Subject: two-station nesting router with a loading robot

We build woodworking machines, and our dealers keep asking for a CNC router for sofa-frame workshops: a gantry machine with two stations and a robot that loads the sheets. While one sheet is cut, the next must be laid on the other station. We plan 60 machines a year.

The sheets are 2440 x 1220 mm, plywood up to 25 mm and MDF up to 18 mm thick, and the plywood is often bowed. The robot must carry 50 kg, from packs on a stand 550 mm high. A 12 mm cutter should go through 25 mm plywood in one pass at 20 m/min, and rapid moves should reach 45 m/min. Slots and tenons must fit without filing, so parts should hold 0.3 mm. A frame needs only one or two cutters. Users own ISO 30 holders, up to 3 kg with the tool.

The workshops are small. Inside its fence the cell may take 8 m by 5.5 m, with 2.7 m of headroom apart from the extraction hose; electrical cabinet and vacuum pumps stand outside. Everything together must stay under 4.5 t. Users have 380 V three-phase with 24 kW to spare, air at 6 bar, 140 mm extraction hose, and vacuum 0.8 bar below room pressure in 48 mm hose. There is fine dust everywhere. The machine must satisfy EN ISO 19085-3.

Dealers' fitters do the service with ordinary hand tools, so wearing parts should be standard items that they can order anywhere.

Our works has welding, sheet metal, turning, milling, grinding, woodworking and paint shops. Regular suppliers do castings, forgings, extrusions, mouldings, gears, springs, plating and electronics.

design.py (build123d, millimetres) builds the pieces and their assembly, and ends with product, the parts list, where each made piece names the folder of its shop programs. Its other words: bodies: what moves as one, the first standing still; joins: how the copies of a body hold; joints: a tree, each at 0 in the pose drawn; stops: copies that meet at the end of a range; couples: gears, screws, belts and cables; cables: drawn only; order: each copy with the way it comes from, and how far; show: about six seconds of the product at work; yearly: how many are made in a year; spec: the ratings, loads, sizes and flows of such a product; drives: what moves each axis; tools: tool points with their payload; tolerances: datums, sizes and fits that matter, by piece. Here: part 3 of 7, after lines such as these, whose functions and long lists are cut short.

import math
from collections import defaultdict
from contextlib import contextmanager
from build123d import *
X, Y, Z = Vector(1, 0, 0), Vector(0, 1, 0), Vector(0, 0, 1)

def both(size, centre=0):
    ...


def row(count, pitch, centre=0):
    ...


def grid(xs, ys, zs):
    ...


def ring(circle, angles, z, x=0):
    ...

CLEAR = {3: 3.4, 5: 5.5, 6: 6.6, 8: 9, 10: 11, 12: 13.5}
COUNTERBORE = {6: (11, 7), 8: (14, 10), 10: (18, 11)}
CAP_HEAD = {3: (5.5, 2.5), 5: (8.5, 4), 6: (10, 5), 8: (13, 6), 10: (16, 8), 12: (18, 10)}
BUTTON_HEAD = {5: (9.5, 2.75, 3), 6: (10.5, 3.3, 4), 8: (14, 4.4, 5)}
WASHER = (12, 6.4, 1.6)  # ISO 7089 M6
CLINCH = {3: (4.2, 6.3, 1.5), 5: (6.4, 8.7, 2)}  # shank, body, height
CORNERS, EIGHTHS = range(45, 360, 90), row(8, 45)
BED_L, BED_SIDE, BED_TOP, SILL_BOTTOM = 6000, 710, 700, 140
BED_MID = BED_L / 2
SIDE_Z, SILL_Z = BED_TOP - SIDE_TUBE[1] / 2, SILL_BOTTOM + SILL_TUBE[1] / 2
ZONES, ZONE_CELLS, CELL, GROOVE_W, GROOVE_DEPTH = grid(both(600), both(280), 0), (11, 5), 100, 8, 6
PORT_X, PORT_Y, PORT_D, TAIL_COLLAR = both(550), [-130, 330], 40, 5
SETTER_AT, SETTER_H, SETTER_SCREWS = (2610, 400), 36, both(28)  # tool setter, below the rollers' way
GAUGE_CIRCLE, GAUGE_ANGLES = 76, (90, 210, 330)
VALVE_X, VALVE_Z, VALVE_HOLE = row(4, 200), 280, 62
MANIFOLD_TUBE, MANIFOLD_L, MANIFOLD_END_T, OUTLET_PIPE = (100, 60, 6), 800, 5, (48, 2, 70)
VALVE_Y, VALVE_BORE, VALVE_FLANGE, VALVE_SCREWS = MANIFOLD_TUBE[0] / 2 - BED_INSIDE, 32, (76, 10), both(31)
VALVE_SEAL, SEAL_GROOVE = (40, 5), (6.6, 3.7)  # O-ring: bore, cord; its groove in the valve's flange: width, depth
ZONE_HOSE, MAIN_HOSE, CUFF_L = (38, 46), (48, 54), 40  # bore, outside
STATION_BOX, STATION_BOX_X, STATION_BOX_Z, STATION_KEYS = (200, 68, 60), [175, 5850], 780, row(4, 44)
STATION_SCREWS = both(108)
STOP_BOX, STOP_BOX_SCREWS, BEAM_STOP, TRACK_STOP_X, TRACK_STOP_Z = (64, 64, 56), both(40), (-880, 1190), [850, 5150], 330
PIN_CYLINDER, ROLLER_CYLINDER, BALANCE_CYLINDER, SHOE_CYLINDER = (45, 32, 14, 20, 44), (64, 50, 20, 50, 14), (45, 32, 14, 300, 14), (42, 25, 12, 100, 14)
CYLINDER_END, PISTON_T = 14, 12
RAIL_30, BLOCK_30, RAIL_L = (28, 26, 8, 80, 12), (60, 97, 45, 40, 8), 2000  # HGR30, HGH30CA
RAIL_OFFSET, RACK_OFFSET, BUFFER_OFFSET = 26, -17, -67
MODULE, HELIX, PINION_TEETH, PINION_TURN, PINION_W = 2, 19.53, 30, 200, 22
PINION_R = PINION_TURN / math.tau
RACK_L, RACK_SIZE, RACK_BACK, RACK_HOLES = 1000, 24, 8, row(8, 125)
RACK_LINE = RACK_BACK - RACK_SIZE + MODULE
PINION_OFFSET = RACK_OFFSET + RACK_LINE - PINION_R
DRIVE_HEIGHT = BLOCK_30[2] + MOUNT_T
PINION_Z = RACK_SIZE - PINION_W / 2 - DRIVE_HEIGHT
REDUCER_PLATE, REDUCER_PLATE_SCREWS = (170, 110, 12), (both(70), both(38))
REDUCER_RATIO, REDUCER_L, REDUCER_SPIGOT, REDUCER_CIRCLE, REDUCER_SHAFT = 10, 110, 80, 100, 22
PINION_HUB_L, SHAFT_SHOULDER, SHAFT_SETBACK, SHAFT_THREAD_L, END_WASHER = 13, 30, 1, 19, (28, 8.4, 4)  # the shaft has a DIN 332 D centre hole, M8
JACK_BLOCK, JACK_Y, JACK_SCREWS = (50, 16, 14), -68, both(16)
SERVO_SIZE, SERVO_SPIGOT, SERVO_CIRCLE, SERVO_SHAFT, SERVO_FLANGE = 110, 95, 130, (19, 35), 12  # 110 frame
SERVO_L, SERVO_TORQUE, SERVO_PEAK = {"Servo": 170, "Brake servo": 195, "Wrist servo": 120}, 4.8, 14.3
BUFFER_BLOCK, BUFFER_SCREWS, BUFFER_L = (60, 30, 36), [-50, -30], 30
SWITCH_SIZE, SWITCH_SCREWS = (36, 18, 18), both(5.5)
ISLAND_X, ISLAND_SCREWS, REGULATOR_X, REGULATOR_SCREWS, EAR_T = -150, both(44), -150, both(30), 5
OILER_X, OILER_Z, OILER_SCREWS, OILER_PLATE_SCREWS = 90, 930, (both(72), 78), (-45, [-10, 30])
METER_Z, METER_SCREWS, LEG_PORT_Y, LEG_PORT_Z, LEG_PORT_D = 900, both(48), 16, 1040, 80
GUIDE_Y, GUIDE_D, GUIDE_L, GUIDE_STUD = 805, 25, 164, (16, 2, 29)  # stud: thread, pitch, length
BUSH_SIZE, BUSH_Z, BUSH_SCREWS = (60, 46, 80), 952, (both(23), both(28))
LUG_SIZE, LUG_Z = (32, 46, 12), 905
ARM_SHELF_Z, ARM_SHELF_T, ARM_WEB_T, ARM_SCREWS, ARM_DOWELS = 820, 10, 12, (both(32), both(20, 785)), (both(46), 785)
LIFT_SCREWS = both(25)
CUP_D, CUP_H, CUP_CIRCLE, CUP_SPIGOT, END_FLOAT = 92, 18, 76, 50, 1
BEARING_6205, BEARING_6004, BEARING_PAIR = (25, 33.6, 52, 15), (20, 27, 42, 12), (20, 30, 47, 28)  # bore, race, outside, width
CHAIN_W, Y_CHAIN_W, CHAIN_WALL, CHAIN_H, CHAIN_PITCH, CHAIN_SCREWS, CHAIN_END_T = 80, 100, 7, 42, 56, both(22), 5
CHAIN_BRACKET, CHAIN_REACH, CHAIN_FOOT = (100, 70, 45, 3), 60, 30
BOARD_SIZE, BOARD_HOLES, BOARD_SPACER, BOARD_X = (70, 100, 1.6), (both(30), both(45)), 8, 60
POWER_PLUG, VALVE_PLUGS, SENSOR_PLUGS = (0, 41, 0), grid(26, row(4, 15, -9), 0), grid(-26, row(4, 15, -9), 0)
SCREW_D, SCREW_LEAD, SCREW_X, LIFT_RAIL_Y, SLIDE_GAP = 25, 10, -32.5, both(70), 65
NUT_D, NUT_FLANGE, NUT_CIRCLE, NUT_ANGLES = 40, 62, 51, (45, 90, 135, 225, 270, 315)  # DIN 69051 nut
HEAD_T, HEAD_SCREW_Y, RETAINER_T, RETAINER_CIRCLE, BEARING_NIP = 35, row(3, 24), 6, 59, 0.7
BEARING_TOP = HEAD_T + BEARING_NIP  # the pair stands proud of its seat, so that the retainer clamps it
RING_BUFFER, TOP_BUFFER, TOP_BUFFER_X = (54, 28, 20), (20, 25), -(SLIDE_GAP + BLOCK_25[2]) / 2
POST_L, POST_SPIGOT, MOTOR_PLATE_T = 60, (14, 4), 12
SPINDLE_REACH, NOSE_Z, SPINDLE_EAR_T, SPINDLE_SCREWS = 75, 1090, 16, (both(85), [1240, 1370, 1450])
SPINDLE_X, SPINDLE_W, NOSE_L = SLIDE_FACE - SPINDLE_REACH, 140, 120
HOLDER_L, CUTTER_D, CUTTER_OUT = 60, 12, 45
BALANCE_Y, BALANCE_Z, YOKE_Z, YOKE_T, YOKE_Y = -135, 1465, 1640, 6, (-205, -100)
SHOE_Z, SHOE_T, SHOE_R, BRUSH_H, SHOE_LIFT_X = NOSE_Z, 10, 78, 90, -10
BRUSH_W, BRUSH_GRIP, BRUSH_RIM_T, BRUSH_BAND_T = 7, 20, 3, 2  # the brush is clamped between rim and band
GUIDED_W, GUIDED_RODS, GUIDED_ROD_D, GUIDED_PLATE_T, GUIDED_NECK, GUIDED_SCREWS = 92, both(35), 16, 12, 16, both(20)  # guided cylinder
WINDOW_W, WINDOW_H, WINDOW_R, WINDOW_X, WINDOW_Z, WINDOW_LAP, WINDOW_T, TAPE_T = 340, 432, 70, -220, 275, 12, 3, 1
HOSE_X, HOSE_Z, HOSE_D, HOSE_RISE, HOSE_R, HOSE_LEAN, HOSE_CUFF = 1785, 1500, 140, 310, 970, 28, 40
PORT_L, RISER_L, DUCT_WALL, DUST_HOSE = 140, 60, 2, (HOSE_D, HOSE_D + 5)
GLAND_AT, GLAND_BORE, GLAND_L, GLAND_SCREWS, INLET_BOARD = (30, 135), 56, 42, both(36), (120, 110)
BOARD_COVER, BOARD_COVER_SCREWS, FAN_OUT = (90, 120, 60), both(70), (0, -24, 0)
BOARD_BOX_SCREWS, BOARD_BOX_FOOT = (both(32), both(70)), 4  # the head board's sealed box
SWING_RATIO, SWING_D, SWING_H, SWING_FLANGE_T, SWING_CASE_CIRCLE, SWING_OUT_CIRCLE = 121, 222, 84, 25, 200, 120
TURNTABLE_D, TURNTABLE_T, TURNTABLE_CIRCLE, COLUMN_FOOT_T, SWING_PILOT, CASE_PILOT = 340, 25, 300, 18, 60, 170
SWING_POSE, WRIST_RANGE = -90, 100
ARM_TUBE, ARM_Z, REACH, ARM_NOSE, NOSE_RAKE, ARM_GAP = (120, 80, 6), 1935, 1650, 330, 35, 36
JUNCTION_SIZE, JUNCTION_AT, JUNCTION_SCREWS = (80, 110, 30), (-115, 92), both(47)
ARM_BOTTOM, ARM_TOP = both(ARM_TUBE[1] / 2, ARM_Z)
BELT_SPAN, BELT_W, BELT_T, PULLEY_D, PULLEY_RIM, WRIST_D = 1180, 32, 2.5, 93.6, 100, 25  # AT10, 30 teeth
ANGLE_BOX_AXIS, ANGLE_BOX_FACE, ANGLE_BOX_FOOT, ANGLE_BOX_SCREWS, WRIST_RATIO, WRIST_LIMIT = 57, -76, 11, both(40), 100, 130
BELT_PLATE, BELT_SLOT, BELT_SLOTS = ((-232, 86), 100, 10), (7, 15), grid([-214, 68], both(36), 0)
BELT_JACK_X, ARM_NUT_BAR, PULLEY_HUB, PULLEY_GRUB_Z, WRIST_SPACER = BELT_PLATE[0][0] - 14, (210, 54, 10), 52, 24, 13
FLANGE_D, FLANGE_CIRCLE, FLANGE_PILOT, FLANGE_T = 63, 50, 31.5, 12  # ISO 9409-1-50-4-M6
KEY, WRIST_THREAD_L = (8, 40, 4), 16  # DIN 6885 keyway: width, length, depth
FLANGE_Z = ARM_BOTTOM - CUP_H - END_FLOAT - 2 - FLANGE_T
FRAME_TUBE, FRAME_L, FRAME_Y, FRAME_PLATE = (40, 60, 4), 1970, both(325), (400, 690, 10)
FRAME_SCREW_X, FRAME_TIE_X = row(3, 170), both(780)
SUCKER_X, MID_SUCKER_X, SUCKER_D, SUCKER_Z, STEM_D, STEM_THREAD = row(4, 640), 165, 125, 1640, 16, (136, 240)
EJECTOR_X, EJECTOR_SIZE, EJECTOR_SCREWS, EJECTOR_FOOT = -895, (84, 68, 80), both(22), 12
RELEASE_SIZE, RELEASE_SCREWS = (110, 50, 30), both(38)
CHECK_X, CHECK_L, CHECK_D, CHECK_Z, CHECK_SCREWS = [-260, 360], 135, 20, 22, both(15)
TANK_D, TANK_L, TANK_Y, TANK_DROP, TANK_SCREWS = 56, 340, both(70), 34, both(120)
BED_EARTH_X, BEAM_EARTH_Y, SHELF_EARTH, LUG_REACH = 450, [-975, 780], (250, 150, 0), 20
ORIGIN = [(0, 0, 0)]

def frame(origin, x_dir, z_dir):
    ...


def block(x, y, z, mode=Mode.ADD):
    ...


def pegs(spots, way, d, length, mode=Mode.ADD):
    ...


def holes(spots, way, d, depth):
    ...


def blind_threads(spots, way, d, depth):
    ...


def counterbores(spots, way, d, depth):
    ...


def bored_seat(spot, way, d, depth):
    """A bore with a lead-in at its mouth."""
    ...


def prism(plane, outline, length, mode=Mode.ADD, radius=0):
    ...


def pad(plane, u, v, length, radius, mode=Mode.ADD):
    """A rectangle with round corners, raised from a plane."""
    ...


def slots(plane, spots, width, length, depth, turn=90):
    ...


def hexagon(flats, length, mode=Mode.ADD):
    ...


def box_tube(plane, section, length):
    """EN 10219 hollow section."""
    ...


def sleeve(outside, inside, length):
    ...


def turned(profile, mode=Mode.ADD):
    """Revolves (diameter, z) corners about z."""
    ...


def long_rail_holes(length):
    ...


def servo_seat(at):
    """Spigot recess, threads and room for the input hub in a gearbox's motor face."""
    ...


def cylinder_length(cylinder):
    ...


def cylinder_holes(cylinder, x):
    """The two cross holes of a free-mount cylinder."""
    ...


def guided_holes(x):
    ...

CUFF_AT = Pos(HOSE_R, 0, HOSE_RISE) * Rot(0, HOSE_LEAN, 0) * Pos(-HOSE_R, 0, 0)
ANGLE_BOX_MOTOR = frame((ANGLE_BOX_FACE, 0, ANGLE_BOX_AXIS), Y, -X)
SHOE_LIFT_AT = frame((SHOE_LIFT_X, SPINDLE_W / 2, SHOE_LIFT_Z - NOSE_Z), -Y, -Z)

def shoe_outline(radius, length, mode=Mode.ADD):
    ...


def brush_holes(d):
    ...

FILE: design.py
def make_gearbox_plate():
    """A jack screw slides it along the arm, to tension the belt."""
    length, width, t = BELT_PLATE
    with BuildPart() as plate:
        pad(Plane.XY, length, width, (0, t), 6)
        bored_seat((0, 0, t), -Z, CUP_SPIGOT, t)
        holes(grid(ANGLE_BOX_SCREWS, ANGLE_BOX_SCREWS, 0), Z, 6, t)
        slots(Plane.XY, BELT_SLOTS, *BELT_SLOT, (0, t), turn=0)
    return plate.part


def make_wrist_spacer():
    with BuildPart() as spacer:
        turned([(WRIST_D + 0.2, 0), (30.4, 0), (31, 0.3), (31, WRIST_SPACER - 0.3), (30.4, WRIST_SPACER), (WRIST_D + 0.2, WRIST_SPACER)])
    return spacer.part


WRIST_SHOULDER, WRIST_NUT_Z, KEY_Z = ARM_BOTTOM - CUP_H - END_FLOAT - FLANGE_Z, ARM_TOP + CUP_H - FLANGE_Z, ARM_Z + 10 - FLANGE_Z


def make_wrist_shaft():
    """Only the lower bearing is pressed on. The nut clamps both inner rings, the spacers and the pulley against the shoulder."""
    seat, step, d = WRIST_D + 0.01, WRIST_SHOULDER + BEARING_6205[3], WRIST_D - 0.02
    neck, end = WRIST_NUT_Z - 4, WRIST_NUT_Z - 2 + WRIST_THREAD_L
    with BuildPart() as shaft:
        turned([(0, 5), (FLANGE_PILOT, 5), (FLANGE_PILOT, 0), (FLANGE_D - 1, 0), (FLANGE_D, 0.5), (FLANGE_D, FLANGE_T), (31, FLANGE_T), (31, WRIST_SHOULDER),
                (seat, WRIST_SHOULDER), (seat, step), (d, step + 1), (d, neck - 1), (d - 2, neck), (20, neck), (20, end - 1), (18, end), (0, end)])
        holes(ring(FLANGE_CIRCLE, CORNERS, 0), Z, 6, FLANGE_T)
        holes(ring(FLANGE_CIRCLE, [0], 0), Z, 6, FLANGE_T)
        slots(Plane.YZ, [(0, KEY_Z)], *KEY[:2], (-WRIST_D, KEY[2] - WRIST_D / 2))
    return shaft.part


FRAME_DOWEL = ring(FLANGE_CIRCLE, [SWING_POSE], 0)


def make_frame_plate():
    length, width, t = FRAME_PLATE
    with BuildPart() as plate:
        pad(Plane.XY, length, width, (0, t), 12)
        for s in both(1):
            pad(Plane.XY, 220, (s * 120, s * 260), (0, t), 30, Mode.SUBTRACT)
        holes(ring(FLANGE_CIRCLE, CORNERS, 0), Z, CLEAR[6], t)
        holes(FRAME_DOWEL + ring(CUP_CIRCLE, [SWING_POSE - 90], 0), Z, 6, t)  # the second one takes the pin that sets the wrist's zero
        holes(grid(TANK_SCREWS, TANK_Y, 0), Z, CLEAR[6], t)
        holes(grid(FRAME_SCREW_X, FRAME_Y, 0), Z, CLEAR[8], t)
        holes([(MID_SUCKER_X, 0, 0)], Z, STEM_D + 0.5, t)
    return plate.part


def make_frame_bar():
    width, height, wall = FRAME_TUBE
    with BuildPart() as tube:
        box_tube(Plane.YZ, FRAME_TUBE, FRAME_L)
        holes(grid(SUCKER_X, 0, height / 2), -Z, STEM_D + 0.5, height)
        holes(grid(FRAME_SCREW_X, 0, height / 2), -Z, CLEAR[8], height)
        holes(grid([EJECTOR_X + x for x in EJECTOR_SCREWS], 0, height / 2), -Z, CLEAR[5], height)
        holes(grid([EJECTOR_X + x for x in RELEASE_SCREWS] + [at + x for at in CHECK_X for x in CHECK_SCREWS], -width / 2, 0), Y, CLEAR[5], width)
    return tube.part


def make_frame_tie():
    with BuildPart() as tube:
        box_tube(Plane.XZ, FRAME_TUBE, 2 * FRAME_Y[1] - FRAME_TUBE[0])
    return tube.part


# ---------------------------------------------------------------- bought parts

def make_cap_screw(d, length):
    head, key = CAP_HEAD[d]
    with BuildPart() as screw:
        turned([(0, -length), (d, -length), (d, 0), (head, 0), (head, d), (0, d)])
        hexagon(key, (d / 2, d), Mode.SUBTRACT)
    return screw.part


def make_button_screw(d, length):
    head, height, key = BUTTON_HEAD[d]
    with BuildPart() as screw:
        turned([(0, -length), (d, -length), (d, 0), (head, 0), (head - 1, 0.4 * height), (d - 1, height), (0, height)])
        hexagon(key, (height / 3, height), Mode.SUBTRACT)
    return screw.part


def nut_body(d, flats, height):
    hexagon(flats, (0, height))
    turned([(d, 0), (flats, 0), (flats + 1.25 * height, height / 2), (flats, height), (d, height)], Mode.INTERSECT)


def make_nut(d, flats, height):
    with BuildPart() as nut:
        nut_body(d, flats, height)
    return nut.part


def make_locking_nut(d, flats, height):
    with BuildPart() as nut:
        nut_body(d, flats, height)
        sleeve(0.85 * flats, d, (height, height + 0.3 * d))
    return nut.part


def make_washer_m6():
    with BuildPart() as washer:
        sleeve(*WASHER[:2], (0, WASHER[2]))
    return washer.part


def make_shaft_nut():
    with BuildPart() as nut:
        turned([(20, 0), (29, 0), (29, 1), (35, 1), (35, 11), (20, 11)])
        block(30, 30, (0, 11), Mode.INTERSECT)
    return nut.part


def make_clinch_nut(d):
    shank, body, height = CLINCH[d]
    with BuildPart() as nut:
        turned([(d, -0.9), (shank, -0.9), (shank, 0), (body, 0), (body, height), (d, height)])
    return nut.part


def make_earth_lug():
    with BuildPart() as lug:
        pegs(ORIGIN, Z, 11, 1)
        block((0, LUG_REACH), 3, (0, 1))
        pegs([(9, 0, 3)], X, 5.6, LUG_REACH - 9)
        holes(ORIGIN, Z, 6.4, 1)
    return lug.part


def make_dowel(d, length):
    with BuildPart() as pin:
        pegs(ORIGIN, Z, d, length)
        chamfer(pin.edges().filter_by(GeomType.CIRCLE), d / 10)
    return pin.part


def make_inner_ring(bearing):
    with BuildPart() as race:
        sleeve(bearing[1], bearing[0], (0, bearing[3]))
    return race.part


def make_outer_ring(bearing):
    with BuildPart() as race:
        sleeve(bearing[2], bearing[1] + 0.1, (0, bearing[3]))
    return race.part


def rail_section(rail, length, play, mode):
    half, height = rail[0] / 2 + play, rail[1] + play
    flank = [(half, 0), (half, rail[1] - 17), (half - 3, rail[1] - 14), (half - 3, rail[1] - 9), (half, rail[1] - 6), (half, height - 2), (half - 2, height)]
    prism(Plane.YZ, flank + [(-y, z) for y, z in flank[::-1]], length, mode)


def make_rail(rail, length, places):
    _, height, d, _, sunk = rail
    with BuildPart() as bar:
        rail_section(rail, length, 0, Mode.ADD)
        holes(grid(places, 0, height), -Z, CLEAR[d], height)
        holes(grid(places, 0, height), -Z, COUNTERBORE[d][0], sunk)
    return bar.part


def make_guide_block(rail, size):
    width, length, height, pitch, d = size
    with BuildPart() as runner:
        block(length - 26, width, (6, height))
        block(length, width - 2, (6, height - 1))
        rail_section(rail, length, 0.03, Mode.SUBTRACT)
        holes(grid(both(pitch / 2), both(pitch / 2), height), -Z, d, d + 3)
    return runner.part


TOOTH_PITCH, TOOTH_LEAN = PINION_TURN / PINION_TEETH, math.tan(math.radians(HELIX))
TOOTH_FLANK = math.tan(math.radians(20)) / math.cos(math.radians(HELIX))


def make_rack():
    count, shift = round(RACK_L / TOOTH_PITCH) + 3, -TOOTH_LEAN * (RACK_SIZE - PINION_W / 2)
    gap = [(s * (TOOTH_PITCH / 4 - TOOTH_FLANK * y), RACK_LINE + y) for s, y in ((-1, -MODULE), (-1, 1.25 * MODULE), (1, 1.25 * MODULE), (1, -MODULE))]
    teeth = [(at + x, y) for at in row(count, TOOTH_PITCH, shift) for x, y in gap]
    with BuildPart() as rack:
        with BuildSketch():
            Polygon(*teeth, (teeth[-1][0], RACK_BACK), (teeth[0][0], RACK_BACK), align=None)
        extrude(amount=RACK_SIZE * math.hypot(1, TOOTH_LEAN), dir=Vector(TOOTH_LEAN, 0, 1).normalized())
        block(RACK_L, 3 * RACK_SIZE, 3 * RACK_SIZE, Mode.INTERSECT)
        counterbores(grid(RACK_HOLES, 0, RACK_SIZE), -Z, 6, RACK_SIZE)
    return rack.part


PINION_HUB, PINION_GRUB_Z = 48, PINION_W / 2 + 6
PINION_FACE, PINION_BACK = PINION_Z - PINION_W / 2, PINION_Z + PINION_W / 2 + PINION_HUB_L
SHAFT_TIP = PINION_FACE + SHAFT_SETBACK  # short of the pinion's face, so that the end washer clamps the hub against the shoulder


def make_pinion():
    base, pressure = PINION_R / math.hypot(1, TOOTH_FLANK), math.atan(TOOTH_FLANK)
    half = (TOOTH_PITCH / 4 - 0.15) / PINION_R + TOOTH_FLANK - pressure
    radii = [PINION_R + MODULE * k for k in (-1.25, -0.2, 1)]
    flank = [(r, half - math.tan(math.acos(min(base / r, 1))) + math.acos(min(base / r, 1))) for r in radii]
    tooth = [(r, -a) for r, a in flank] + flank[::-1]
    outline = [(-r * math.sin(a + k * math.tau / PINION_TEETH), r * math.cos(a + k * math.tau / PINION_TEETH)) for k in range(PINION_TEETH) for r, a in tooth]
    with BuildPart() as pinion:
        with BuildSketch(*[Pos(0, 0, z) * Rot(0, 0, -math.degrees(TOOTH_LEAN * z / PINION_R)) for z in row(3, PINION_W / 2)]):
            Polygon(*outline, align=None)
        loft()
        pegs([(0, 0, PINION_W / 2)], Z, PINION_HUB, PINION_HUB_L)
        holes([(0, 0, -PINION_W / 2)], Z, REDUCER_SHAFT, 2 * PINION_W)
        block((0, REDUCER_SHAFT / 2 + 2.8), 6, 3 * PINION_W, Mode.SUBTRACT)
        holes([(0, 0, PINION_GRUB_Z)], X, 6, PINION_HUB)
    return pinion.part


def make_set_screw():
    with BuildPart() as screw:
        pegs(ORIGIN, -Z, 6, 10)
        hexagon(3, (-3, 0), Mode.SUBTRACT)
    return screw.part


def servo_plugs(length):
    return [(SERVO_SIZE / 2 + 24, 0, z) for z in (length - 62, length - 20)]


def rotor(length, play, mode):
    (d, out), core = SERVO_SHAFT, length - 54 + play
    turned([(0, -out), (d + play, -out), (d + play, 24 - play), (62 + 10 * play, 24 - play), (62 + 10 * play, core), (d + play, core), (d + play, length - 12 + play), (0, length - 12 + play)], mode)


def make_servo(length):
    with BuildPart() as case:
        pad(Plane.XY, SERVO_SIZE, SERVO_SIZE, (0, length - 38), 6)
        with Locations(*grid(both(SERVO_SIZE / 2), both(SERVO_SIZE / 2), 0)):
            block(38, 38, (SERVO_FLANGE, length), Mode.SUBTRACT)
        turned([(0, -4), (SERVO_SPIGOT - 0.02, -4), (SERVO_SPIGOT - 0.02, length - 4), (SERVO_SPIGOT - 8, length), (0, length)])
        pegs(servo_plugs(length), -X, 24, 36)
        holes(ring(SERVO_CIRCLE, CORNERS, 0), Z, CLEAR[8], SERVO_FLANGE)
        rotor(length, 0.06, Mode.SUBTRACT)
    return case.part


def make_servo_rotor(length):
    with BuildPart() as shaft:
        rotor(length, 0, Mode.ADD)
    return shaft.part


def make_input_hub():
    with BuildPart() as hub:
        turned([(SERVO_SHAFT[0], -6), (36.04, -6), (36.04, -41.9), (14, -41.9), (14, -63.5), (0, -63.5), (0, -36), (SERVO_SHAFT[0], -36)])
    return hub.part


def planet_carrier(play, mode):
    turned([(0, SHAFT_TIP), (REDUCER_SHAFT + play, SHAFT_TIP), (REDUCER_SHAFT + play, PINION_BACK), (SHAFT_SHOULDER + play, PINION_BACK),
            (SHAFT_SHOULDER + play, 20 - play), (60 + play, 20 - play), (60 + play, 46 + play), (0, 46 + play)], mode)


def make_reducer():
    face = REDUCER_PLATE[2]
    with BuildPart() as case:
        turned([(0, -18), (REDUCER_SPIGOT - 2, -18), (REDUCER_SPIGOT - 0.02, -17), (REDUCER_SPIGOT - 0.02, face), (88, face), (88, REDUCER_L), (0, REDUCER_L)])
        pad(Plane.XY, 90, 90, (face, face + 18), 8)
        pad(Plane.XY, SERVO_SIZE, SERVO_SIZE, (REDUCER_L - 28, REDUCER_L), 6)
        servo_seat(Pos(0, 0, REDUCER_L))
        holes(ring(REDUCER_CIRCLE, CORNERS, face), Z, 6, 13)
        planet_carrier(0.06, Mode.SUBTRACT)
    return case.part


def make_reducer_output():
    with BuildPart() as shaft:
        planet_carrier(0, Mode.ADD)
        block((0, REDUCER_SHAFT / 2 + 2.5), 6, (PINION_Z - 9, PINION_Z + 23))
        blind_threads([(0, 0, SHAFT_TIP)], Z, 8, SHAFT_THREAD_L)
    return shaft.part


def swing_flange(play, mode):
    turned([(0, 64 - play), (168 + play, 64 - play), (168 + play, 72 + play), (160 + play, 72 + play), (160 + play, SWING_H), (SWING_PILOT - 0.04, SWING_H), (SWING_PILOT - 0.04, SWING_H + 5), (0, SWING_H + 5)], mode)


def make_swing_reducer():
    with BuildPart() as case:
        turned([(0, 0), (SWING_D, 0), (SWING_D, SWING_FLANGE_T), (178, SWING_FLANGE_T), (178, SWING_H - 4), (0, SWING_H - 4)])
        turned([(154, 0), (154, -8), (CASE_PILOT - 2, -8), (CASE_PILOT - 0.04, -7), (CASE_PILOT - 0.04, 0)])
        swing_flange(0.06, Mode.SUBTRACT)
        servo_seat(Rot(180, 0, 0))
        holes(ring(SWING_CASE_CIRCLE, EIGHTHS, 0), Z, CLEAR[10], SWING_FLANGE_T)
    return case.part


def make_swing_output():
    with BuildPart() as flange:
        swing_flange(0, Mode.ADD)
        holes(ring(SWING_OUT_CIRCLE, EIGHTHS, SWING_H), -Z, 10, 18)
    return flange.part


def angle_shaft(play, mode):
    turned([(0, -70), (WRIST_D + play, -70), (WRIST_D + play, 16 - play), (46 + play, 16 - play), (46 + play, 44 + play), (24 + play, 44 + play), (24 + play, 94 + play), (0, 94 + play)], mode)


def make_angle_gearbox():
    with BuildPart() as case:
        pad(Plane.XY, 96, 96, (0, ANGLE_BOX_FOOT), 5)
        pad(Plane.XZ, (-50, 42), (4, 108), 62, 5)
        pad(Plane(ANGLE_BOX_MOTOR), SERVO_SIZE, SERVO_SIZE, (-26, 0), 6)
        pegs(ORIGIN, -Z, CUP_SPIGOT - 0.05, 5)
        servo_seat(ANGLE_BOX_MOTOR)
        angle_shaft(0.06, Mode.SUBTRACT)
        holes(grid(ANGLE_BOX_SCREWS, ANGLE_BOX_SCREWS, 0), Z, CLEAR[6], ANGLE_BOX_FOOT)
    return case.part


def make_angle_output():
    with BuildPart() as shaft:
        angle_shaft(0, Mode.ADD)
        block((-WRIST_D / 2 - 3, 0), 8, (-68, -20))
    return shaft.part


def make_pulley():
    rim, land = BELT_W / 2 + 2, BELT_W / 2 + 0.5
    with BuildPart() as pulley:
        turned([(WRIST_D, -rim), (PULLEY_RIM, -rim), (PULLEY_RIM, -land), (PULLEY_D, -land), (PULLEY_D, land), (PULLEY_RIM, land), (PULLEY_RIM, rim),
                (PULLEY_HUB, rim), (PULLEY_HUB, 30), (WRIST_D, 30)])
        block((-WRIST_D / 2 - 3.3, 0), 8, 60, Mode.SUBTRACT)
        holes([(0, 0, PULLEY_GRUB_Z)], Y, 6, PULLEY_HUB)
    return pulley.part


def make_wrist_belt():
    with BuildPart() as belt:
        with BuildSketch():
            SlotCenterToCenter(BELT_SPAN, PULLEY_D + 2 * BELT_T)
            SlotCenterToCenter(BELT_SPAN, PULLEY_D, mode=Mode.SUBTRACT)
        extrude(amount=BELT_W / 2, both=True)
    return belt.part


def make_parallel_key():
    with BuildPart() as key:
        with BuildSketch(Plane.YZ):
            SlotOverall(KEY[1], KEY[0], rotation=90)
        extrude(amount=-7)
    return key.part


BEARING_SEAT_Z, SCREW_TIP_Z = BEARING_TOP - BEARING_PAIR[3], HEAD_T + POST_L + MOTOR_PLATE_T - SERVO_SHAFT[1] - 1


def make_ball_screw(length):
    foot, neck = 4 + BEARING_6004[3] - length, BEARING_TOP + 13
    with BuildPart() as shaft:
        turned([(0, 2 - length), (20, 2 - length), (20, foot), (SCREW_D, foot), (SCREW_D, BEARING_SEAT_Z), (20, BEARING_SEAT_Z), (20, neck), (15, neck), (15, SCREW_TIP_Z), (0, SCREW_TIP_Z)])
    return shaft.part

def make_ball_nut():
    with BuildPart() as nut:
        turned([(SCREW_D + 0.06, -62), (NUT_D - 0.03, -62), (NUT_D - 0.03, 0), (NUT_FLANGE, 0), (NUT_FLANGE, 10), (SCREW_D + 0.06, 10)])
        block(48, NUT_FLANGE + 2, 130, Mode.INTERSECT)
        holes(ring(NUT_CIRCLE, NUT_ANGLES, 0), Z, CLEAR[6], 10)
    return nut.part


def make_coupling():
    with BuildPart() as coupling:
        turned([(15, -21), (42, -21), (42, -5), (34, -5), (34, 5), (42, 5), (42, 24), (SERVO_SHAFT[0], 24), (SERVO_SHAFT[0], 0), (15, 0)])
    return coupling.part


def make_ring_buffer():
    with BuildPart() as buffer:
        sleeve(*RING_BUFFER[:2], (0, RING_BUFFER[2]))
    return buffer.part


def make_stud_buffer(size, stud):
    with BuildPart() as buffer:
        pegs(ORIGIN, Z, *size)
        pegs(ORIGIN, -Z, stud, 10)
    return buffer.part


def make_buffer():
    with BuildPart() as buffer:
        turned([(0, -10), (8, -10), (8, 0), (28, 0), (28, BUFFER_L - 6), (20, BUFFER_L), (0, BUFFER_L)])
    return buffer.part


def make_levelling_foot():
    with BuildPart() as foot:
        turned([(0, 0), (96, 0), (96, 10), (44, 22), (20, 22), (20, 106), (0, 106)])
        hexagon(24, (22, 32))
        hexagon(13, (106, 116))
    return foot.part


def make_home_switch():
    with BuildPart() as switch:
        block((-8, SWITCH_SIZE[0] - 8), SWITCH_SIZE[1], (0, SWITCH_SIZE[2]))
        holes(grid(0, SWITCH_SCREWS, 0), Z, CLEAR[3], SWITCH_SIZE[2])
    return switch.part


def cylinder_ports(cylinder):
    return grid(-cylinder[0] / 2, -cylinder[0] / 2 - 16, [-CYLINDER_END - 4, CYLINDER_END + 4 - cylinder_length(cylinder)])


def barrel(cylinder):
    """Origin on the mounting side, level with the rod end."""
    across, bore, rod, stroke, guide = cylinder
    pad(Plane.XY, (-across, 0), across, (-cylinder_length(cylinder), 0), 2)
    pegs(cylinder_ports(cylinder), Y, 12, 16)
    holes([(-across / 2, 0, -guide)], -Z, bore, stroke + PISTON_T)
    holes([(-across / 2, 0, 0)], -Z, rod + 0.06, guide)


def make_air_cylinder(cylinder):
    with BuildPart() as body:
        barrel(cylinder)
        holes(cylinder_holes(cylinder, 0), -X, CLEAR[5], cylinder[0])
    return body.part


def make_roller_cylinder():
    with BuildPart() as body:
        barrel(ROLLER_CYLINDER)
        holes(grid([x - ROLLER_CYLINDER[0] / 2 for x in LIFT_SCREWS], LIFT_SCREWS, 0), -Z, 6, 12)
    return body.part


def piston_rod(cylinder, *end):
    _, bore, rod, stroke, guide = cylinder
    top = -guide - stroke
    turned([(0, top - PISTON_T), (bore - 0.06, top - PISTON_T), (bore - 0.06, top), (rod, top), *end])


def make_piston(cylinder, neck):
    """The rod's shoulder stands neck above the barrel."""
    rod = cylinder[2]
    with BuildPart() as piston:
        piston_rod(cylinder, (rod, neck), (10, neck), (10, neck + rod + 3), (0, neck + rod + 3))
    return piston.part


GUIDED_PORTS = grid(-SHOE_CYLINDER[0] - 16, 0, [z for _, _, z in cylinder_ports(SHOE_CYLINDER)])


def make_shoe_cylinder():
    across, bore, rod, stroke, guide = SHOE_CYLINDER
    length = cylinder_length(SHOE_CYLINDER)
    with BuildPart() as body:
        pad(Plane.XY, (-across, 0), GUIDED_W, (-length, 0), 2)
        pegs(GUIDED_PORTS, X, 12, 16)
        holes([(-across / 2, 0, -guide)], -Z, bore, stroke + PISTON_T)
        holes([(-across / 2, 0, 0)], -Z, rod + 0.06, guide)
        holes(grid(-across / 2, GUIDED_RODS, 0), -Z, GUIDED_ROD_D + 0.06, length)
        holes(guided_holes(0), -X, CLEAR[5], across)
    return body.part


def make_shoe_piston():
    under = GUIDED_NECK - GUIDED_PLATE_T
    with BuildPart() as piston:
        piston_rod(SHOE_CYLINDER, (SHOE_CYLINDER[2], under), (0, under))
        pad(Plane.XY, SHOE_CYLINDER[0] - 4, GUIDED_W - 2, (under, GUIDED_NECK), 2)
        pegs(grid(0, GUIDED_RODS, under), -Z, GUIDED_ROD_D, 168)
        holes(grid(0, GUIDED_SCREWS, GUIDED_NECK), -Z, 8, GUIDED_PLATE_T)
    return piston.part


ROLLER_NECK = LUG_Z - ARM_SHELF_Z - ROLLER_CYLINDER[3]
BALANCE_NECK = YOKE_Z - BALANCE_Z - BALANCE_CYLINDER[3] / 2


def make_linear_bushing():
    width, depth, height = BUSH_SIZE
    with BuildPart() as unit:
        block(width, (-depth / 2, -depth / 2 + 25), height)
        pad(Plane.XY, 36, depth, height, 3)
        holes([(0, 0, -height / 2)], Z, GUIDE_D + 0.02, height)
        holes(grid(BUSH_SCREWS[0], -depth / 2, BUSH_SCREWS[1]), Y, CLEAR[5], depth)
    return unit.part


def make_energy_chain(chain, width=CHAIN_W):
    """Origin under the fixed end's screws."""
    fixed, radius, moving = chain
    wall, mid, bend = CHAIN_WALL, CHAIN_H / 2, math.pi * radius
    links = []
    for run in range(CHAIN_PITCH, int(fixed + bend + moving) - 14, CHAIN_PITCH):
        turn = min(max(run - fixed, 0), bend)
        links.append(Pos(fixed, 0, mid + radius) * Rot(0, -math.degrees(turn / radius), 0) * Pos(run - fixed - turn, 0, -radius))
    with BuildPart() as links_of_chain:
        with BuildSketch(*[Plane.XZ.offset(y) for y in (-width / 2, width / 2 - wall)]):
            with BuildLine():
                Line((-20, mid), (fixed, mid))
                CenterArc((fixed, mid + radius), radius, -90, 180)
                Line((fixed, mid + 2 * radius), (fixed - moving, mid + 2 * radius))
            trace(line_width=CHAIN_H)
        extrude(amount=wall, dir=-Y)
        block(40, width - wall, (0, CHAIN_END_T))
        with Locations(*links), Locations(*grid(0, 0, both(mid - 3))):
            block(20, width - wall, 4)
        with Locations(*links[:-1]), Locations(*grid(CHAIN_PITCH / 2, 0, both(mid))):
            block(5, width + 2, 24, Mode.SUBTRACT)
        holes(grid(0, CHAIN_SCREWS, 0), Z, 5, CHAIN_END_T)
    return links_of_chain.part


def make_chain_end(width=CHAIN_W):
    with BuildPart() as end:
        block(44, width + 8, (-CHAIN_H, 0))
        block(44, width + 2, (-CHAIN_H, -CHAIN_END_T), Mode.SUBTRACT)
        holes(grid(0, CHAIN_SCREWS, 0), -Z, 5, CHAIN_END_T)
    return end.part


def spindle_core(play, mode):
    turned([(0, -2), (55 + play, -2), (55 + play, 170 - play), (80 + 10 * play, 170 - play), (80 + 10 * play, 350 + play), (40 + play, 350 + play), (40 + play, 420 + play), (0, 420 + play)], mode)


ISO_30 = [(0, -2), (31.75, -2), (17.63, 46.4), (0, 46.4)]  # ISO 7388 taper, 7:24
SPINDLE_PLUG = (-84, 438)


def make_spindle():
    ear = SPINDLE_REACH - SPINDLE_EAR_T
    with BuildPart() as case:
        pad(Plane.XY, 2 * SPINDLE_REACH, SPINDLE_W, (NOSE_L, 430), 12)
        turned([(0, 0), (92, 0), (100, 4), (100, 430), (124, 430), (124, 528), (110, 538), (0, 538)])
        block((ear, SPINDLE_REACH), 196, (133, 378))
        block(60, (SPINDLE_PLUG[0] - 14, 0), (SPINDLE_PLUG[1], SPINDLE_PLUG[1] + 50))
        with Locations(*grid(-SPINDLE_REACH, row(7, 15), 0)):
            block(10, 6, (150, 400), Mode.SUBTRACT)
        with Locations(SHOE_LIFT_AT):
            holes(guided_holes(0), X, 5, 15)
        holes(grid(ear, SPINDLE_SCREWS[0], [z - NOSE_Z for z in SPINDLE_SCREWS[1]]), X, CLEAR[8], SPINDLE_EAR_T)
        spindle_core(0.06, Mode.SUBTRACT)
    return case.part


def make_spindle_shaft():
    with BuildPart() as shaft:
        spindle_core(0, Mode.ADD)
        turned(ISO_30, Mode.SUBTRACT)
    return shaft.part


def make_tool_holder():
    with BuildPart() as holder:
        turned(ISO_30)
        turned([(0, -2), (31.75, -2), (31.75, -5), (50, -5), (50, -10), (44, -13), (50, -16), (50, -21), (40, -21), (40, -37), (50, -37), (50, 4 - HOLDER_L), (42, -HOLDER_L), (0, -HOLDER_L)])
        holes([(0, 0, -HOLDER_L)], Z, CUTTER_D, 42)
    return holder.part


def make_cutter():
    with BuildPart() as cutter:
        pegs(ORIGIN, Z, CUTTER_D, CUTTER_OUT + 40)
        with PolarLocations(0, 2):
            block((1.5, CUTTER_D), (0, CUTTER_D), (0, 35), Mode.SUBTRACT)
    return cutter.part


def make_brush():
    with BuildPart() as brush:
        shoe_outline(SHOE_R, (-BRUSH_H, 0))
        shoe_outline(SHOE_R - BRUSH_W, (-BRUSH_H, 0), Mode.SUBTRACT)
        brush_holes(CLEAR[3])
    return brush.part


def make_dust_hose():
    outside, rib = DUST_HOSE[1], HOSE_D + 10
    ribs = [Pos(0, 0, z) for z in range(10, HOSE_RISE, 24)]
    ribs += [Pos(HOSE_R, 0, HOSE_RISE) * Rot(0, a, 0) * Pos(-HOSE_R, 0, 0) for a in row(19, 1.42, HOSE_LEAN / 2)]
    cuff = [(CUFF_AT * Pos(0, 0, z)).position for z in (0, HOSE_CUFF)]
    with BuildPart() as hose:
        with BuildLine() as path:
            Line((0, 0, 0), (0, 0, HOSE_RISE))
            TangentArc((0, 0, HOSE_RISE), cuff[0], tangent=Z)
            Line(*cuff)
        with BuildSketch():
            Circle(outside / 2)
        sweep(path=path.wire())
        with Locations(*ribs):
            Cylinder(rib / 2, 6)
        with BuildSketch():
            Circle(HOSE_D / 2)
        sweep(path=path.wire(), mode=Mode.SUBTRACT)
    return hose.part


def make_hose_end(hose):
    with BuildPart() as end:
        sleeve(*hose[::-1], (-CUFF_L, 0))
    return end.part


def make_hose_clip(hose):
    with BuildPart() as clip:
        sleeve(hose[1] + 3, hose[1], 12)
        block(26, (hose[1] / 2 + 0.5, hose[1] / 2 + 11.5), 12)
    return clip.part


def barbs(length):
    """Corners of a zone hose's tail, from its root at z = 0."""
    d = ZONE_HOSE[0]
    return [(d, 0), *[corner for z in row(3, 8, length - 16) for corner in ((d, z), (d, z + 2), (d - 2, z + 8))]]


def make_hose_tail():
    spigot = PORT_D - 0.1
    with BuildPart() as tail:
        turned([(VALVE_BORE, -23), (spigot - 2, -23), (spigot, -22), (spigot, -TAIL_COLLAR), (50, -TAIL_COLLAR), (50, 0), *barbs(CUFF_L), (VALVE_BORE, CUFF_L)])
    return tail.part


def make_zone_gasket():
    length, width = (n * CELL for n in ZONE_CELLS)
    with BuildPart() as gasket:
        pad(Plane.XY, length + GROOVE_W, width + GROOVE_W, (0, GROOVE_W), GROOVE_W / 2)
        block(length - GROOVE_W, width - GROOVE_W, (0, GROOVE_W), Mode.SUBTRACT)
    return gasket.part


VALVE_STEM = frame((0, 0, VALVE_Z - SILL_Z), X, -Y)
VALVE_REACH, VALVE_FOOT, VALVE_ELBOW = BED_SIDE + VALVE_Y + 8, MANIFOLD_TUBE[1] / 2, 150
VALVE_TAIL = frame((0, 30, VALVE_ELBOW), -X, Y)


def make_zone_valve():
    size, t = VALVE_FLANGE
    with BuildPart() as valve:
        pad(Plane.XY, size, size, (VALVE_FOOT, VALVE_FOOT + t), 6)
        turned([(0, VALVE_FOOT), (44, VALVE_FOOT), (44, 54), (66, 62), (66, 118), (46, 126), (46, VALVE_ELBOW + 16), (34, VALVE_ELBOW + 22), (0, VALVE_ELBOW + 22)])
        with BuildPart(mode=Mode.PRIVATE) as tail:
            turned([(0, -30), (40, -30), (40, 0), *barbs(CUFF_L), (0, CUFF_L)])
        with Locations(VALVE_TAIL):
            add(tail.part)
            holes([(0, 0, -30)], Z, VALVE_BORE - 1, 30 + CUFF_L)
        with Locations(VALVE_STEM):
            pegs([(0, 0, -23)], Z, 56, 46)
            pegs([(0, 0, 20)], Z, 40, VALVE_REACH - 40)
            block((-16, -9), (3, 9), (VALVE_REACH - 20, VALVE_REACH - 12))
            block((3, 9), (-16, -9), (VALVE_REACH - 20, VALVE_REACH - 12))
            holes([(0, 0, -20.05)], Z, 50.1, 40.1)
            holes(ORIGIN, Z, 14.1, VALVE_REACH)
            holes([(0, 0, 45)], Z, 32, VALVE_REACH - 85)
        holes([(0, 0, VALVE_ELBOW + 16)], -Z, VALVE_BORE, VALVE_ELBOW)
        holes(grid(VALVE_SCREWS, VALVE_SCREWS, VALVE_FOOT), Z, CLEAR[6], t)
        (inner, outer), floor = both(SEAL_GROOVE[0], sum(VALVE_SEAL)), VALVE_FOOT + SEAL_GROOVE[1]
        turned([(inner, VALVE_FOOT), (outer, VALVE_FOOT), (outer, floor), (inner, floor)], Mode.SUBTRACT)
    return valve.part


def make_valve_seal():
    bore, cord = VALVE_SEAL
    with BuildPart() as seal:
        Torus((bore + cord) / 2, cord / 2)
    return seal.part


def make_valve_plug():
    with BuildPart() as plug:
        turned([(0, -20), (50, -20), (50, 20), (14, 20), (14, VALVE_REACH), (0, VALVE_REACH)])
        block((0, 16), 6, (VALVE_REACH - 19, VALVE_REACH - 13))
        block(9, 9, (VALVE_REACH, VALVE_REACH + 12))
        holes([(-25, 0, 0)], X, VALVE_BORE, 50)
        holes([(0, 0, VALVE_REACH + 12)], -Z, 5, 10)
    return plug.part


def make_valve_lever():
    with BuildPart() as lever:
        pegs(ORIGIN, Z, 30, 16)
        pad(Plane.XY, (0, 92), 17, (8, 16), 6)
        block(9, 9, (0, 12), Mode.SUBTRACT)
        holes(ORIGIN, Z, CLEAR[5], 16)
    return lever.part


def make_gauge():
    with BuildPart() as case:
        turned([(0, -44), (10, -44), (10, -26), (63, -26), (63, 0), (86, 0), (86, 3), (68, 3), (68, 10), (60, 10), (60, 6), (0, 6)])
        holes(ring(GAUGE_CIRCLE, GAUGE_ANGLES, 0), Z, CLEAR[3], 3)
    return case.part


def make_gauge_dial():
    with BuildPart() as dial:
        pegs([(0, 0, 6)], Z, 60, 1)
        with PolarLocations(25, 11, -45, 270, endpoint=True):
            block(6, 1, (6.6, 7), Mode.SUBTRACT)
        prism(Plane.XY, [(-7, -4), (-4, -7), (18, 18)], (7, 8))
    return dial.part


def make_button_station():
    length, width, height = STATION_BOX
    with BuildPart() as box:
        pad(Plane.XY, length, width, (0, height), 8)
        block(length + 32, 24, (0, 5))
        holes(grid(STATION_SCREWS, 0, 0), Z, CLEAR[5], 5)
        holes(grid(STATION_KEYS, 0, height), -Z, 22, 20)
    return box.part


def make_station_end():
    length, width, height = STATION_BOX
    with BuildPart() as cover:
        pad(Plane.YZ, width - 16, (12, height - 2), (-length / 2 - 2, -length / 2), 6)
    return cover.part


def make_stop_box():
    length, width, height = STOP_BOX
    with BuildPart() as box:
        pad(Plane.XY, length, width, (0, height), 8)
        block(length + 32, 24, (0, 5))
        holes(grid(STOP_BOX_SCREWS, 0, 0), Z, CLEAR[5], 5)
        holes([(0, 0, height)], -Z, 22, 20)
    return box.part


def make_tool_setter():
    with BuildPart() as setter:
        pad(Plane.XY, 70, 42, (0, 6), 8)
        turned([(0, 0), (40, 0), (40, SETTER_H - 10), (20, SETTER_H - 6), (20, SETTER_H), (0, SETTER_H)])
        holes(grid(SETTER_SCREWS, 0, 0), Z, CLEAR[5], 6)
    return setter.part


def make_push_button(head, height):
    with BuildPart() as button:
        turned([(0, -20), (22, -20), (22, 0), (29, 0), (29, height - 10), (head, height - 9), (head, height - 3), (head - 8, height), (0, height)])
    return button.part


def make_metal_button():
    with BuildPart() as button:
        turned([(0, -26), (20, -26), (20, 0), (32, 0), (30, 3), (18, 3), (18, 5), (0, 5)])
    return button.part


def make_conduit_gland():
    with BuildPart() as gland:
        pad(Plane.XY, 88, 88, (0, 5), 8)
        sleeve(74, GLAND_BORE, (0, GLAND_L))
        holes(grid(GLAND_SCREWS, GLAND_SCREWS, 0), Z, CLEAR[5], 5)
    return gland.part


def make_cable_bush(hole, wall):
    tip, barb = -wall - 3, -wall - 0.2
    with BuildPart() as bush:
        turned([(hole - 3, tip), (hole - 1, tip), (hole + 0.8, barb), (hole, barb), (hole, 0), (hole + 4, 0), (hole + 4, 1.5), (hole - 3, 1.5)])
        with PolarLocations(hole / 2, hole // 4):
            block(6, 2, (tip, 0), Mode.SUBTRACT)
    return bush.part


def make_glazing_tape():
    with BuildPart() as tape:
        pad(Plane.XY, WINDOW_W + 2 * WINDOW_LAP, WINDOW_H + 2 * WINDOW_LAP, (0, TAPE_T), WINDOW_R + WINDOW_LAP)
        pad(Plane.XY, WINDOW_W, WINDOW_H, (0, TAPE_T), WINDOW_R, Mode.SUBTRACT)
    return tape.part


def make_oil_pump():
    with BuildPart() as pump:
        pad(Plane.XY, 120, (-104, -5), (12, 108), 6)
        block(164, (-EAR_T, 0), tuple(both(12, OILER_SCREWS[1])))
        pegs([(60, -70, 34)], X, 16, 22)
        block((-60, 10), (-104, -50), (12, 68), Mode.SUBTRACT)
        holes(grid(OILER_SCREWS[0], 0, OILER_SCREWS[1]), -Y, CLEAR[6], EAR_T)
    return pump.part


def make_oil_timer():
    with BuildPart() as timer:
        block((-72, 10), (-112, -50), (12, 68))
    return timer.part


def make_oil_tank():
    with BuildPart() as tank:
        pad(Plane.XY, 148, (-120, -20), (-135, 0), 16)
        pad(Plane.XY, 142, (-117, -23), (-132, 0), 13, Mode.SUBTRACT)
        pad(Plane.XY, 166, (-128, -12), (0, 12), 8)
        holes([(30, -60, 0)], Z, 30, 12)
    return tank.part


METER_OUTLETS = grid(row(5, 16), -32, 9)


def make_metering_block():
    with BuildPart() as meter:
        block(110, 18, (0, 18))
        pegs(METER_OUTLETS, Y, 13, 64)
        holes(grid(METER_SCREWS, 0, 0), Z, CLEAR[5], 18)
    return meter.part


def make_valve_island():
    with BuildPart() as island:
        block(100, (0, 5), 60)
        pad(Plane.XZ, 70, 58, (-142, 0), 4)
        with Locations(*grid(0, row(4, 27, 74), 29)):
            block(80, 2, 30, Mode.SUBTRACT)
        holes(grid(ISLAND_SCREWS, 0, 0), Y, CLEAR[5], 5)
    return island.part


def make_filter_regulator():
    with BuildPart() as regulator:
        turned([(0, -32), (36, -32), (44, -26), (44, 22), (30, 26), (30, 48), (0, 48)])
        block(74, (25 - EAR_T, 25), 30)
        holes(grid(REGULATOR_SCREWS, 25, 0), -Y, CLEAR[5], EAR_T)
    return regulator.part


BALANCE_PORTS = grid(20, 0, [16, 44])


def make_balance_regulator():
    with BuildPart() as regulator:
        pad(Plane.XY, 40, 40, (0, 62), 5)
        turned([(0, -16), (20, -16), (20, 0), (38, 0), (38, 104), (30, 110), (0, 110)])
        pegs([(0, -10, 82)], -X, 12, 26)
        pegs([(-26, -10, 82)], -X, 42, 22)
        holes([(-48, -10, 82)], X, 36, 2)
    return regulator.part


def make_spacer(outside, bore, length):
    with BuildPart() as spacer:
        sleeve(outside, bore, (0, length))
    return spacer.part


def make_board_cover():
    width, length, height = BOARD_COVER
    with BuildPart() as cover:
        pad(Plane.XY, width, length, (0, height), 6)
        pad(Plane.XY, 30, length + 40, (0, 4), 6)
        pad(Plane.XY, width - 6, length - 6, (0, height - 3), 3, Mode.SUBTRACT)
        with Locations(POWER_PLUG, FAN_OUT):
            sleeve(18, 8, tuple(both(12, height)))
        holes(grid(0, BOARD_COVER_SCREWS, 0), Z, CLEAR[5], 4)
    return cover.part


def board_box_foot(t):
    width, length, _ = BOARD_COVER
    pad(Plane.XY, width, length + 40, (0, t), 6)
    pad(Plane.XY, width - 12, length - 12, (0, t), 3, Mode.SUBTRACT)
    holes(grid(*BOARD_BOX_SCREWS, 0), Z, CLEAR[5], t)


def make_board_box():
    """Keeps fine dust off the head's board; each line has a gland of its own."""
    width, length, height = BOARD_COVER
    with BuildPart() as box:
        pad(Plane.XY, width, length, (0, height), 6)
        board_box_foot(BOARD_BOX_FOOT)
        pad(Plane.XY, width - 6, length - 6, (BOARD_BOX_FOOT, height - 3), 3, Mode.SUBTRACT)
        with Locations(POWER_PLUG):
            sleeve(18, 8, tuple(both(12, height)))
        with Locations(*VALVE_PLUGS, *SENSOR_PLUGS[1:]):
            sleeve(12, 4, tuple(both(12, height)))
    return box.part


def make_board_seal():
    with BuildPart() as seal:
        board_box_foot(TAPE_T)
    return seal.part


def make_suction_cup():
    with BuildPart() as cup:
        turned([(SUCKER_D - 6, 0), (SUCKER_D, 0), (SUCKER_D, 6), (46, 30), (30, 32), (30, 42), (6, 42), (6, 22), (44, 22)])
    return cup.part


def make_cup_stem():
    low, top = STEM_THREAD
    with BuildPart() as stem:
        turned([(6, 42), (24, 42), (24, 54), (18, 54), (18, low), (STEM_D, low), (STEM_D, top), (6, top)])
    return stem.part


def make_junction_box():
    with BuildPart() as box:
        pad(Plane.XY, *JUNCTION_SIZE[:2], (0, JUNCTION_SIZE[2]), 5)
        pad(Plane.XY, JUNCTION_SIZE[0] + 28, JUNCTION_SIZE[1] + 8, (0, 3), 4)
        holes(grid(JUNCTION_SCREWS, 0, 0), Z, CLEAR[5], 3)
    return box.part


def make_ejector():
    with BuildPart() as ejector:
        pad(Plane.XY, *EJECTOR_SIZE[:2], (0, EJECTOR_SIZE[2]), 4)
        holes(grid(EJECTOR_SCREWS, 0, 0), Z, CLEAR[5], EJECTOR_FOOT)
        holes(grid(EJECTOR_SCREWS, 0, EJECTOR_FOOT), Z, 9.5, EJECTOR_SIZE[2])
    return ejector.part


def make_release_valve():
    length, width, height = RELEASE_SIZE
    with BuildPart() as valve:
        pad(Plane.XY, length, width, (0, height), 4)
        with Locations(*grid(row(3, 20), 0, height)):
            block(4, width, 10, Mode.SUBTRACT)
        holes(grid(RELEASE_SCREWS, 0, 0), Z, CLEAR[5], height)
    return valve.part


CHECK_ENDS = grid(both(CHECK_L / 2), CHECK_Z + FRAME_TUBE[1] / 2, CHECK_D / 2)


def make_check_valve():
    """Origin between the screws of its ear."""
    with BuildPart() as valve:
        pegs(CHECK_ENDS[:1], X, CHECK_D - 6, CHECK_L)
        pegs([Vector(CHECK_ENDS[0]) + X * 10], X, CHECK_D, 85)
        pad(Plane.XY, 46, (-10, CHECK_ENDS[0][1]), (0, EAR_T), 4)
        holes(grid(CHECK_SCREWS, 0, 0), Z, CLEAR[5], EAR_T)
    return valve.part


def make_vacuum_tank():
    with BuildPart() as tank:
        pegs([(-TANK_L / 2, 0, -TANK_DROP)], X, TANK_D, TANK_L)
        fillet(tank.edges().filter_by(GeomType.CIRCLE), 8)
        pegs(grid(TANK_SCREWS, 0, 0), -Z, 18, 14)
        holes(grid(TANK_SCREWS, 0, 0), -Z, 6, 9)
    return tank.part


# ---------------------------------------------------------------- placing, in the order of assembly

PLACES, BODIES, SHEETS = defaultdict(list), defaultdict(list), [[]]
JOINS, JOINTS, STOPS, COUPLES, DRIVES = [], [], [], [], []
HERE, HALF_TURN, FLIP = Location(), Rot(0, 0, 180), Rot(180, 0, 0)
SIDES = {"near": HALF_TURN, "far": HERE}
BED = Pos(BED_MID, 0, 0)


def point(at, spot=(0, 0, 0)):
    return (at * Pos(*spot)).position


def heading(at, way):
    return point(at, way) - at.position


def spread(at, spots):
    return [at * Pos(*spot) for spot in spots]


def place(piece, body, *places):
    """Adds copies of a piece to a body, and gives their names."""
    names = [f"{piece}-{len(PLACES[piece]) + k + 1}" for k in range(len(places))]
    PLACES[piece] += places
    BODIES[body] += names
    return names


def step(names, way=None, travel=80, **how):
    SHEETS[-1].append({"put": list(names), **({} if way is None else {"from": list(way), "travel": travel}), **how})
    return names


def put(piece, body, places, way=None, travel=80, **how):
    return step(place(piece, body, *(places if isinstance(places, list) else [places])), way, travel, **how)


def join(these, those, how="weld"):
    JOINS.extend([a, b, how] for a in these for b in those)
    return these


@contextmanager
def aside(name, way=None, travel=200, **how):
    """What is put inside is built on the bench, and then fitted as one."""
    SHEETS.append([])
    yield
    steps = SHEETS.pop()
    SHEETS[-1].append({"group": name, "steps": steps})
    step(["@" + name], way, travel, **how)


def fasten(piece, body, at, spots, out, clear=3):
    """Screws or nuts that bear on the spots and come from the direction out."""
    return put(piece, body, [at * Plane(spot, z_dir=out).location for spot in spots], heading(at, out), SCREWS.get(piece, (0, 25))[1] + clear)


def unit(way, travel, *parts):
    """The (piece, body, place) parts of one bought unit, fitted together."""
    return step([place(*part)[0] for part in parts], way, travel)


def joint(name, kind, on, moves, at, axis, **more):
    JOINTS.append({"name": name, "type": kind, "on": on, "moves": moves, "at": list(at), "axis": list(axis), **more})


def stops(name, ends, *pairs):
    STOPS.extend({"joint": name, "at": end, "between": list(pair)} for end, pair in zip(ends, pairs))


def axis_slide(name, on, moves, at, axis, ends, *pairs):
    joint(name, "slide", on, moves, at, axis, range=ends)
    stops(name, ends, *pairs)


CAP_SCREWS = [(3, 8), (3, 12), (3, 16), (3, 25), (5, 16), (5, 25), (5, 35), (5, 50), (5, 55), (5, 80), (6, 16), (6, 20), (6, 25), (6, 30), (6, 35), (6, 45), (6, 50), (6, 60),
              (8, 20), (8, 25), (8, 30), (8, 35), (8, 50), (8, 65), (8, 80), (8, 100), (10, 25), (10, 30), (10, 35), (10, 40), (12, 16), (12, 35)]
BUTTON_SCREWS = [(5, 6), (5, 8), (5, 10), (5, 12), (6, 10), (6, 12), (6, 16), (8, 20)]
SCREWS = {**{f"Cap screw M{d}x{n}": (d, n) for d, n in CAP_SCREWS}, **{f"Button screw M{d}x{n}": (d, n) for d, n in BUTTON_SCREWS}}
AIR_BAR, RAPID = 6, 50000 / 60


def servo(name, body, turning, at, hub, kind="Servo", screw="Cap screw M8x25"):
    case, shaft = unit(heading(at, Z), 50, (kind, body, at), (kind + " rotor", turning, at))
    fasten(screw, body, at, ring(SERVO_CIRCLE, CORNERS, SERVO_FLANGE), Z)
    join([shaft], [hub], "clamp")
    joint(turning, "hinge", body, turning, at.position, heading(at, Z))
    MOTORS[name] = at, SERVO_L[kind]
    return [case, shaft]


def rails(seat, body, *lengths):
    """Butted rails, pushed against the seat's shoulder."""
    start = -sum(lengths) / 2
    for length in lengths:
        put("Rail 30" if length == RAIL_L else f"Rail 30x{length}", body, seat * Pos(start + length / 2, 0), heading(seat, Z))
        start += length
    fasten("Cap screw M8x25", body, seat, grid(long_rail_holes(sum(lengths)), 0, RAIL_30[1] - RAIL_30[4]), Z)


def racks(seat, body, count):
    names = [put("Rack", body, seat * Pos(x, RACK_OFFSET), heading(seat, Z), 30)[0] for x in row(count, RACK_L)]
    fasten("Cap screw M6x25", body, seat, grid([at + x for at in row(count, RACK_L) for x in RACK_HOLES], RACK_OFFSET, RACK_SIZE - COUNTERBORE[6][1]), Z)
    return names


def target(piece, body, at):
    put(piece, body, at, heading(at, Z))
    fasten("Cap screw M6x35", body, at, grid(BUFFER_SCREWS, 0, BUFFER_BLOCK[2] - COUNTERBORE[6][1]), Z)


def buffers(face, body, reach):
    """Two buffers that look at each other along the face's x."""
    ends = [face * turn * Pos(-reach, 0) for turn in (HERE, HALF_TURN)]
    for end in ends:
        target("Buffer holder", body, end)
    return [put("Buffer", body, end * frame((0, 0, BUFFER_BLOCK[2] / 2), Y, X), heading(end, X))[0] for end in ends]


def rack_drive(name, axis, along, seat, x, body, rack_names):
    """Servo, reducer and pinion on their plate, pushed into mesh by the jack screw."""
    at, wheel, rotor_body = seat * Pos(x, PINION_OFFSET, DRIVE_HEIGHT), name + " pinion", name + " rotor"
    rolled, out = at * Rot(0, 0, 360 * x / PINION_TURN), heading(at, Z)
    with aside(name + " drive", path=[list(heading(at, -Y) * 6), list(out * 120)]):
        _, output, hub = unit(None, 0, ("Reducer", body, at), ("Reducer output", wheel, rolled), ("Reducer input", rotor_body, at * Pos(0, 0, REDUCER_L)))
        put("Reducer plate", body, at, -out)
        fasten("Cap screw M6x16", body, at, ring(REDUCER_CIRCLE, CORNERS, COUNTERBORE[6][1]), -Z)
        pinion, = put("Pinion", wheel, rolled * Pos(0, 0, PINION_Z), -out)
        put("End washer", wheel, rolled * Pos(0, 0, PINION_FACE - END_WASHER[2]), -out, 20)
        fasten("Button screw M8x20", wheel, rolled, [(0, 0, PINION_FACE - END_WASHER[2])], -Z)
        fasten("Set screw", wheel, rolled, [(REDUCER_SHAFT / 2 + 12.5, 0, PINION_Z + PINION_GRUB_Z)], X)
        motor = servo(name, body, rotor_body, at * Pos(0, 0, REDUCER_L), hub)
    fasten("Cap screw M8x25", body, at, grid(*REDUCER_PLATE_SCREWS, REDUCER_PLATE[2]), Z)
    put("Jack lug", body, at * Pos(0, JACK_Y), out)
    fasten("Cap screw M6x25", body, at, grid(JACK_SCREWS, JACK_Y, JACK_BLOCK[2]), Z)
    fasten("Nut M6", body, at, [(0, JACK_Y - JACK_BLOCK[1] / 2, JACK_BLOCK[2] / 2)], -Y)
    fasten("Cap screw M6x30", body, at, [(0, -REDUCER_PLATE[1] / 2 - 30, JACK_BLOCK[2] / 2)], -Y)
    joint(wheel, "hinge", body, wheel, point(at, (0, 0, 30)), out)
    rack = rack_names[int(x / RACK_L + len(rack_names) / 2)]
    COUPLES.append({"follows": wheel, "drive": axis, "ratio": 360 / PINION_TURN * round(heading(seat, X).dot(along)), "between": [pinion, rack], "unit": True})
    COUPLES.append({"follows": rotor_body, "drive": wheel, "ratio": REDUCER_RATIO, "between": [hub, output], "unit": True})
    newtons = REDUCER_RATIO * 0.92 * 1000 / PINION_R
    DRIVES.append({"joint": axis, "by": motor, "rated": round(SERVO_TORQUE * newtons), "peak": round(SERVO_PEAK * newtons), "speed": round(RAPID)})


def air_drive(name, parts, cylinder, speed=150):
    """Rated by its pull; the peak is its push."""
    push, rod = (round(math.pi / 4 * d ** 2 * AIR_BAR / 10) for d in cylinder[1:3])
    DRIVES.append({"joint": name, "by": parts, "rated": push - rod, "peak": push, "speed": speed})


def air_cylinder(kind, cylinder, body, moving, at, out, screw):
    parts = unit(heading(at, -X), 60, (kind + " cylinder", body, at), (kind + " piston", moving, at * Pos(-cylinder[0] / 2, 0, out)))
    fasten(screw, body, at, cylinder_holes(cylinder, -cylinder[0]), -X)
    return parts


def energy_chain(piece, body, at, wall, way):
    put(piece, body, at, way, 40)
    fasten("Button screw M5x8", body, at, grid(0, CHAIN_SCREWS, -wall), -Z)


def chain_driver(name, body, at, end="Chain end"):
    t = CHAIN_BRACKET[3]
    with aside(name, heading(at, X)):
        put("Chain bracket", body, at)
        put(end, body, at * Pos(CHAIN_REACH, 0) * Rot(0, 0, 90), -Z)
        fasten("Button screw M5x8", body, at, grid([CHAIN_REACH + x for x in CHAIN_SCREWS], 0, t), Z)
    fasten("Button screw M5x10", body, at, grid(t, CHAIN_SCREWS, CHAIN_FOOT), X)


def valve_island(body, way):
    put("Valve island", body, ISLANDS[body], way, 120)
    fasten("Button screw M5x12", body, ISLANDS[body], grid(ISLAND_SCREWS, 5, 0), Y)


def io_board(body, at):
    put("Board spacer", body, spread(at, grid(*BOARD_HOLES, 0)), heading(at, Z), 20)
    put("IO board", body, at * Pos(0, 0, BOARD_SPACER), heading(at, Z), 40)
    fasten("Cap screw M3x16", body, at, grid(*BOARD_HOLES, BOARD_SPACER + BOARD_SIZE[2]), Z)


def earth_points(body):
    for at in EARTHS[body]:
        put("Earth lug", body, at, heading(at, Z), 20)
        fasten("Button screw M6x10", body, at, [(0, 0, 1)], Z)


def metering_block(body):
    put("Metering block", body, METERS[body], heading(METERS[body], Z))
    fasten("Cap screw M5x25", body, METERS[body], grid(METER_SCREWS, 0, 18), Z)
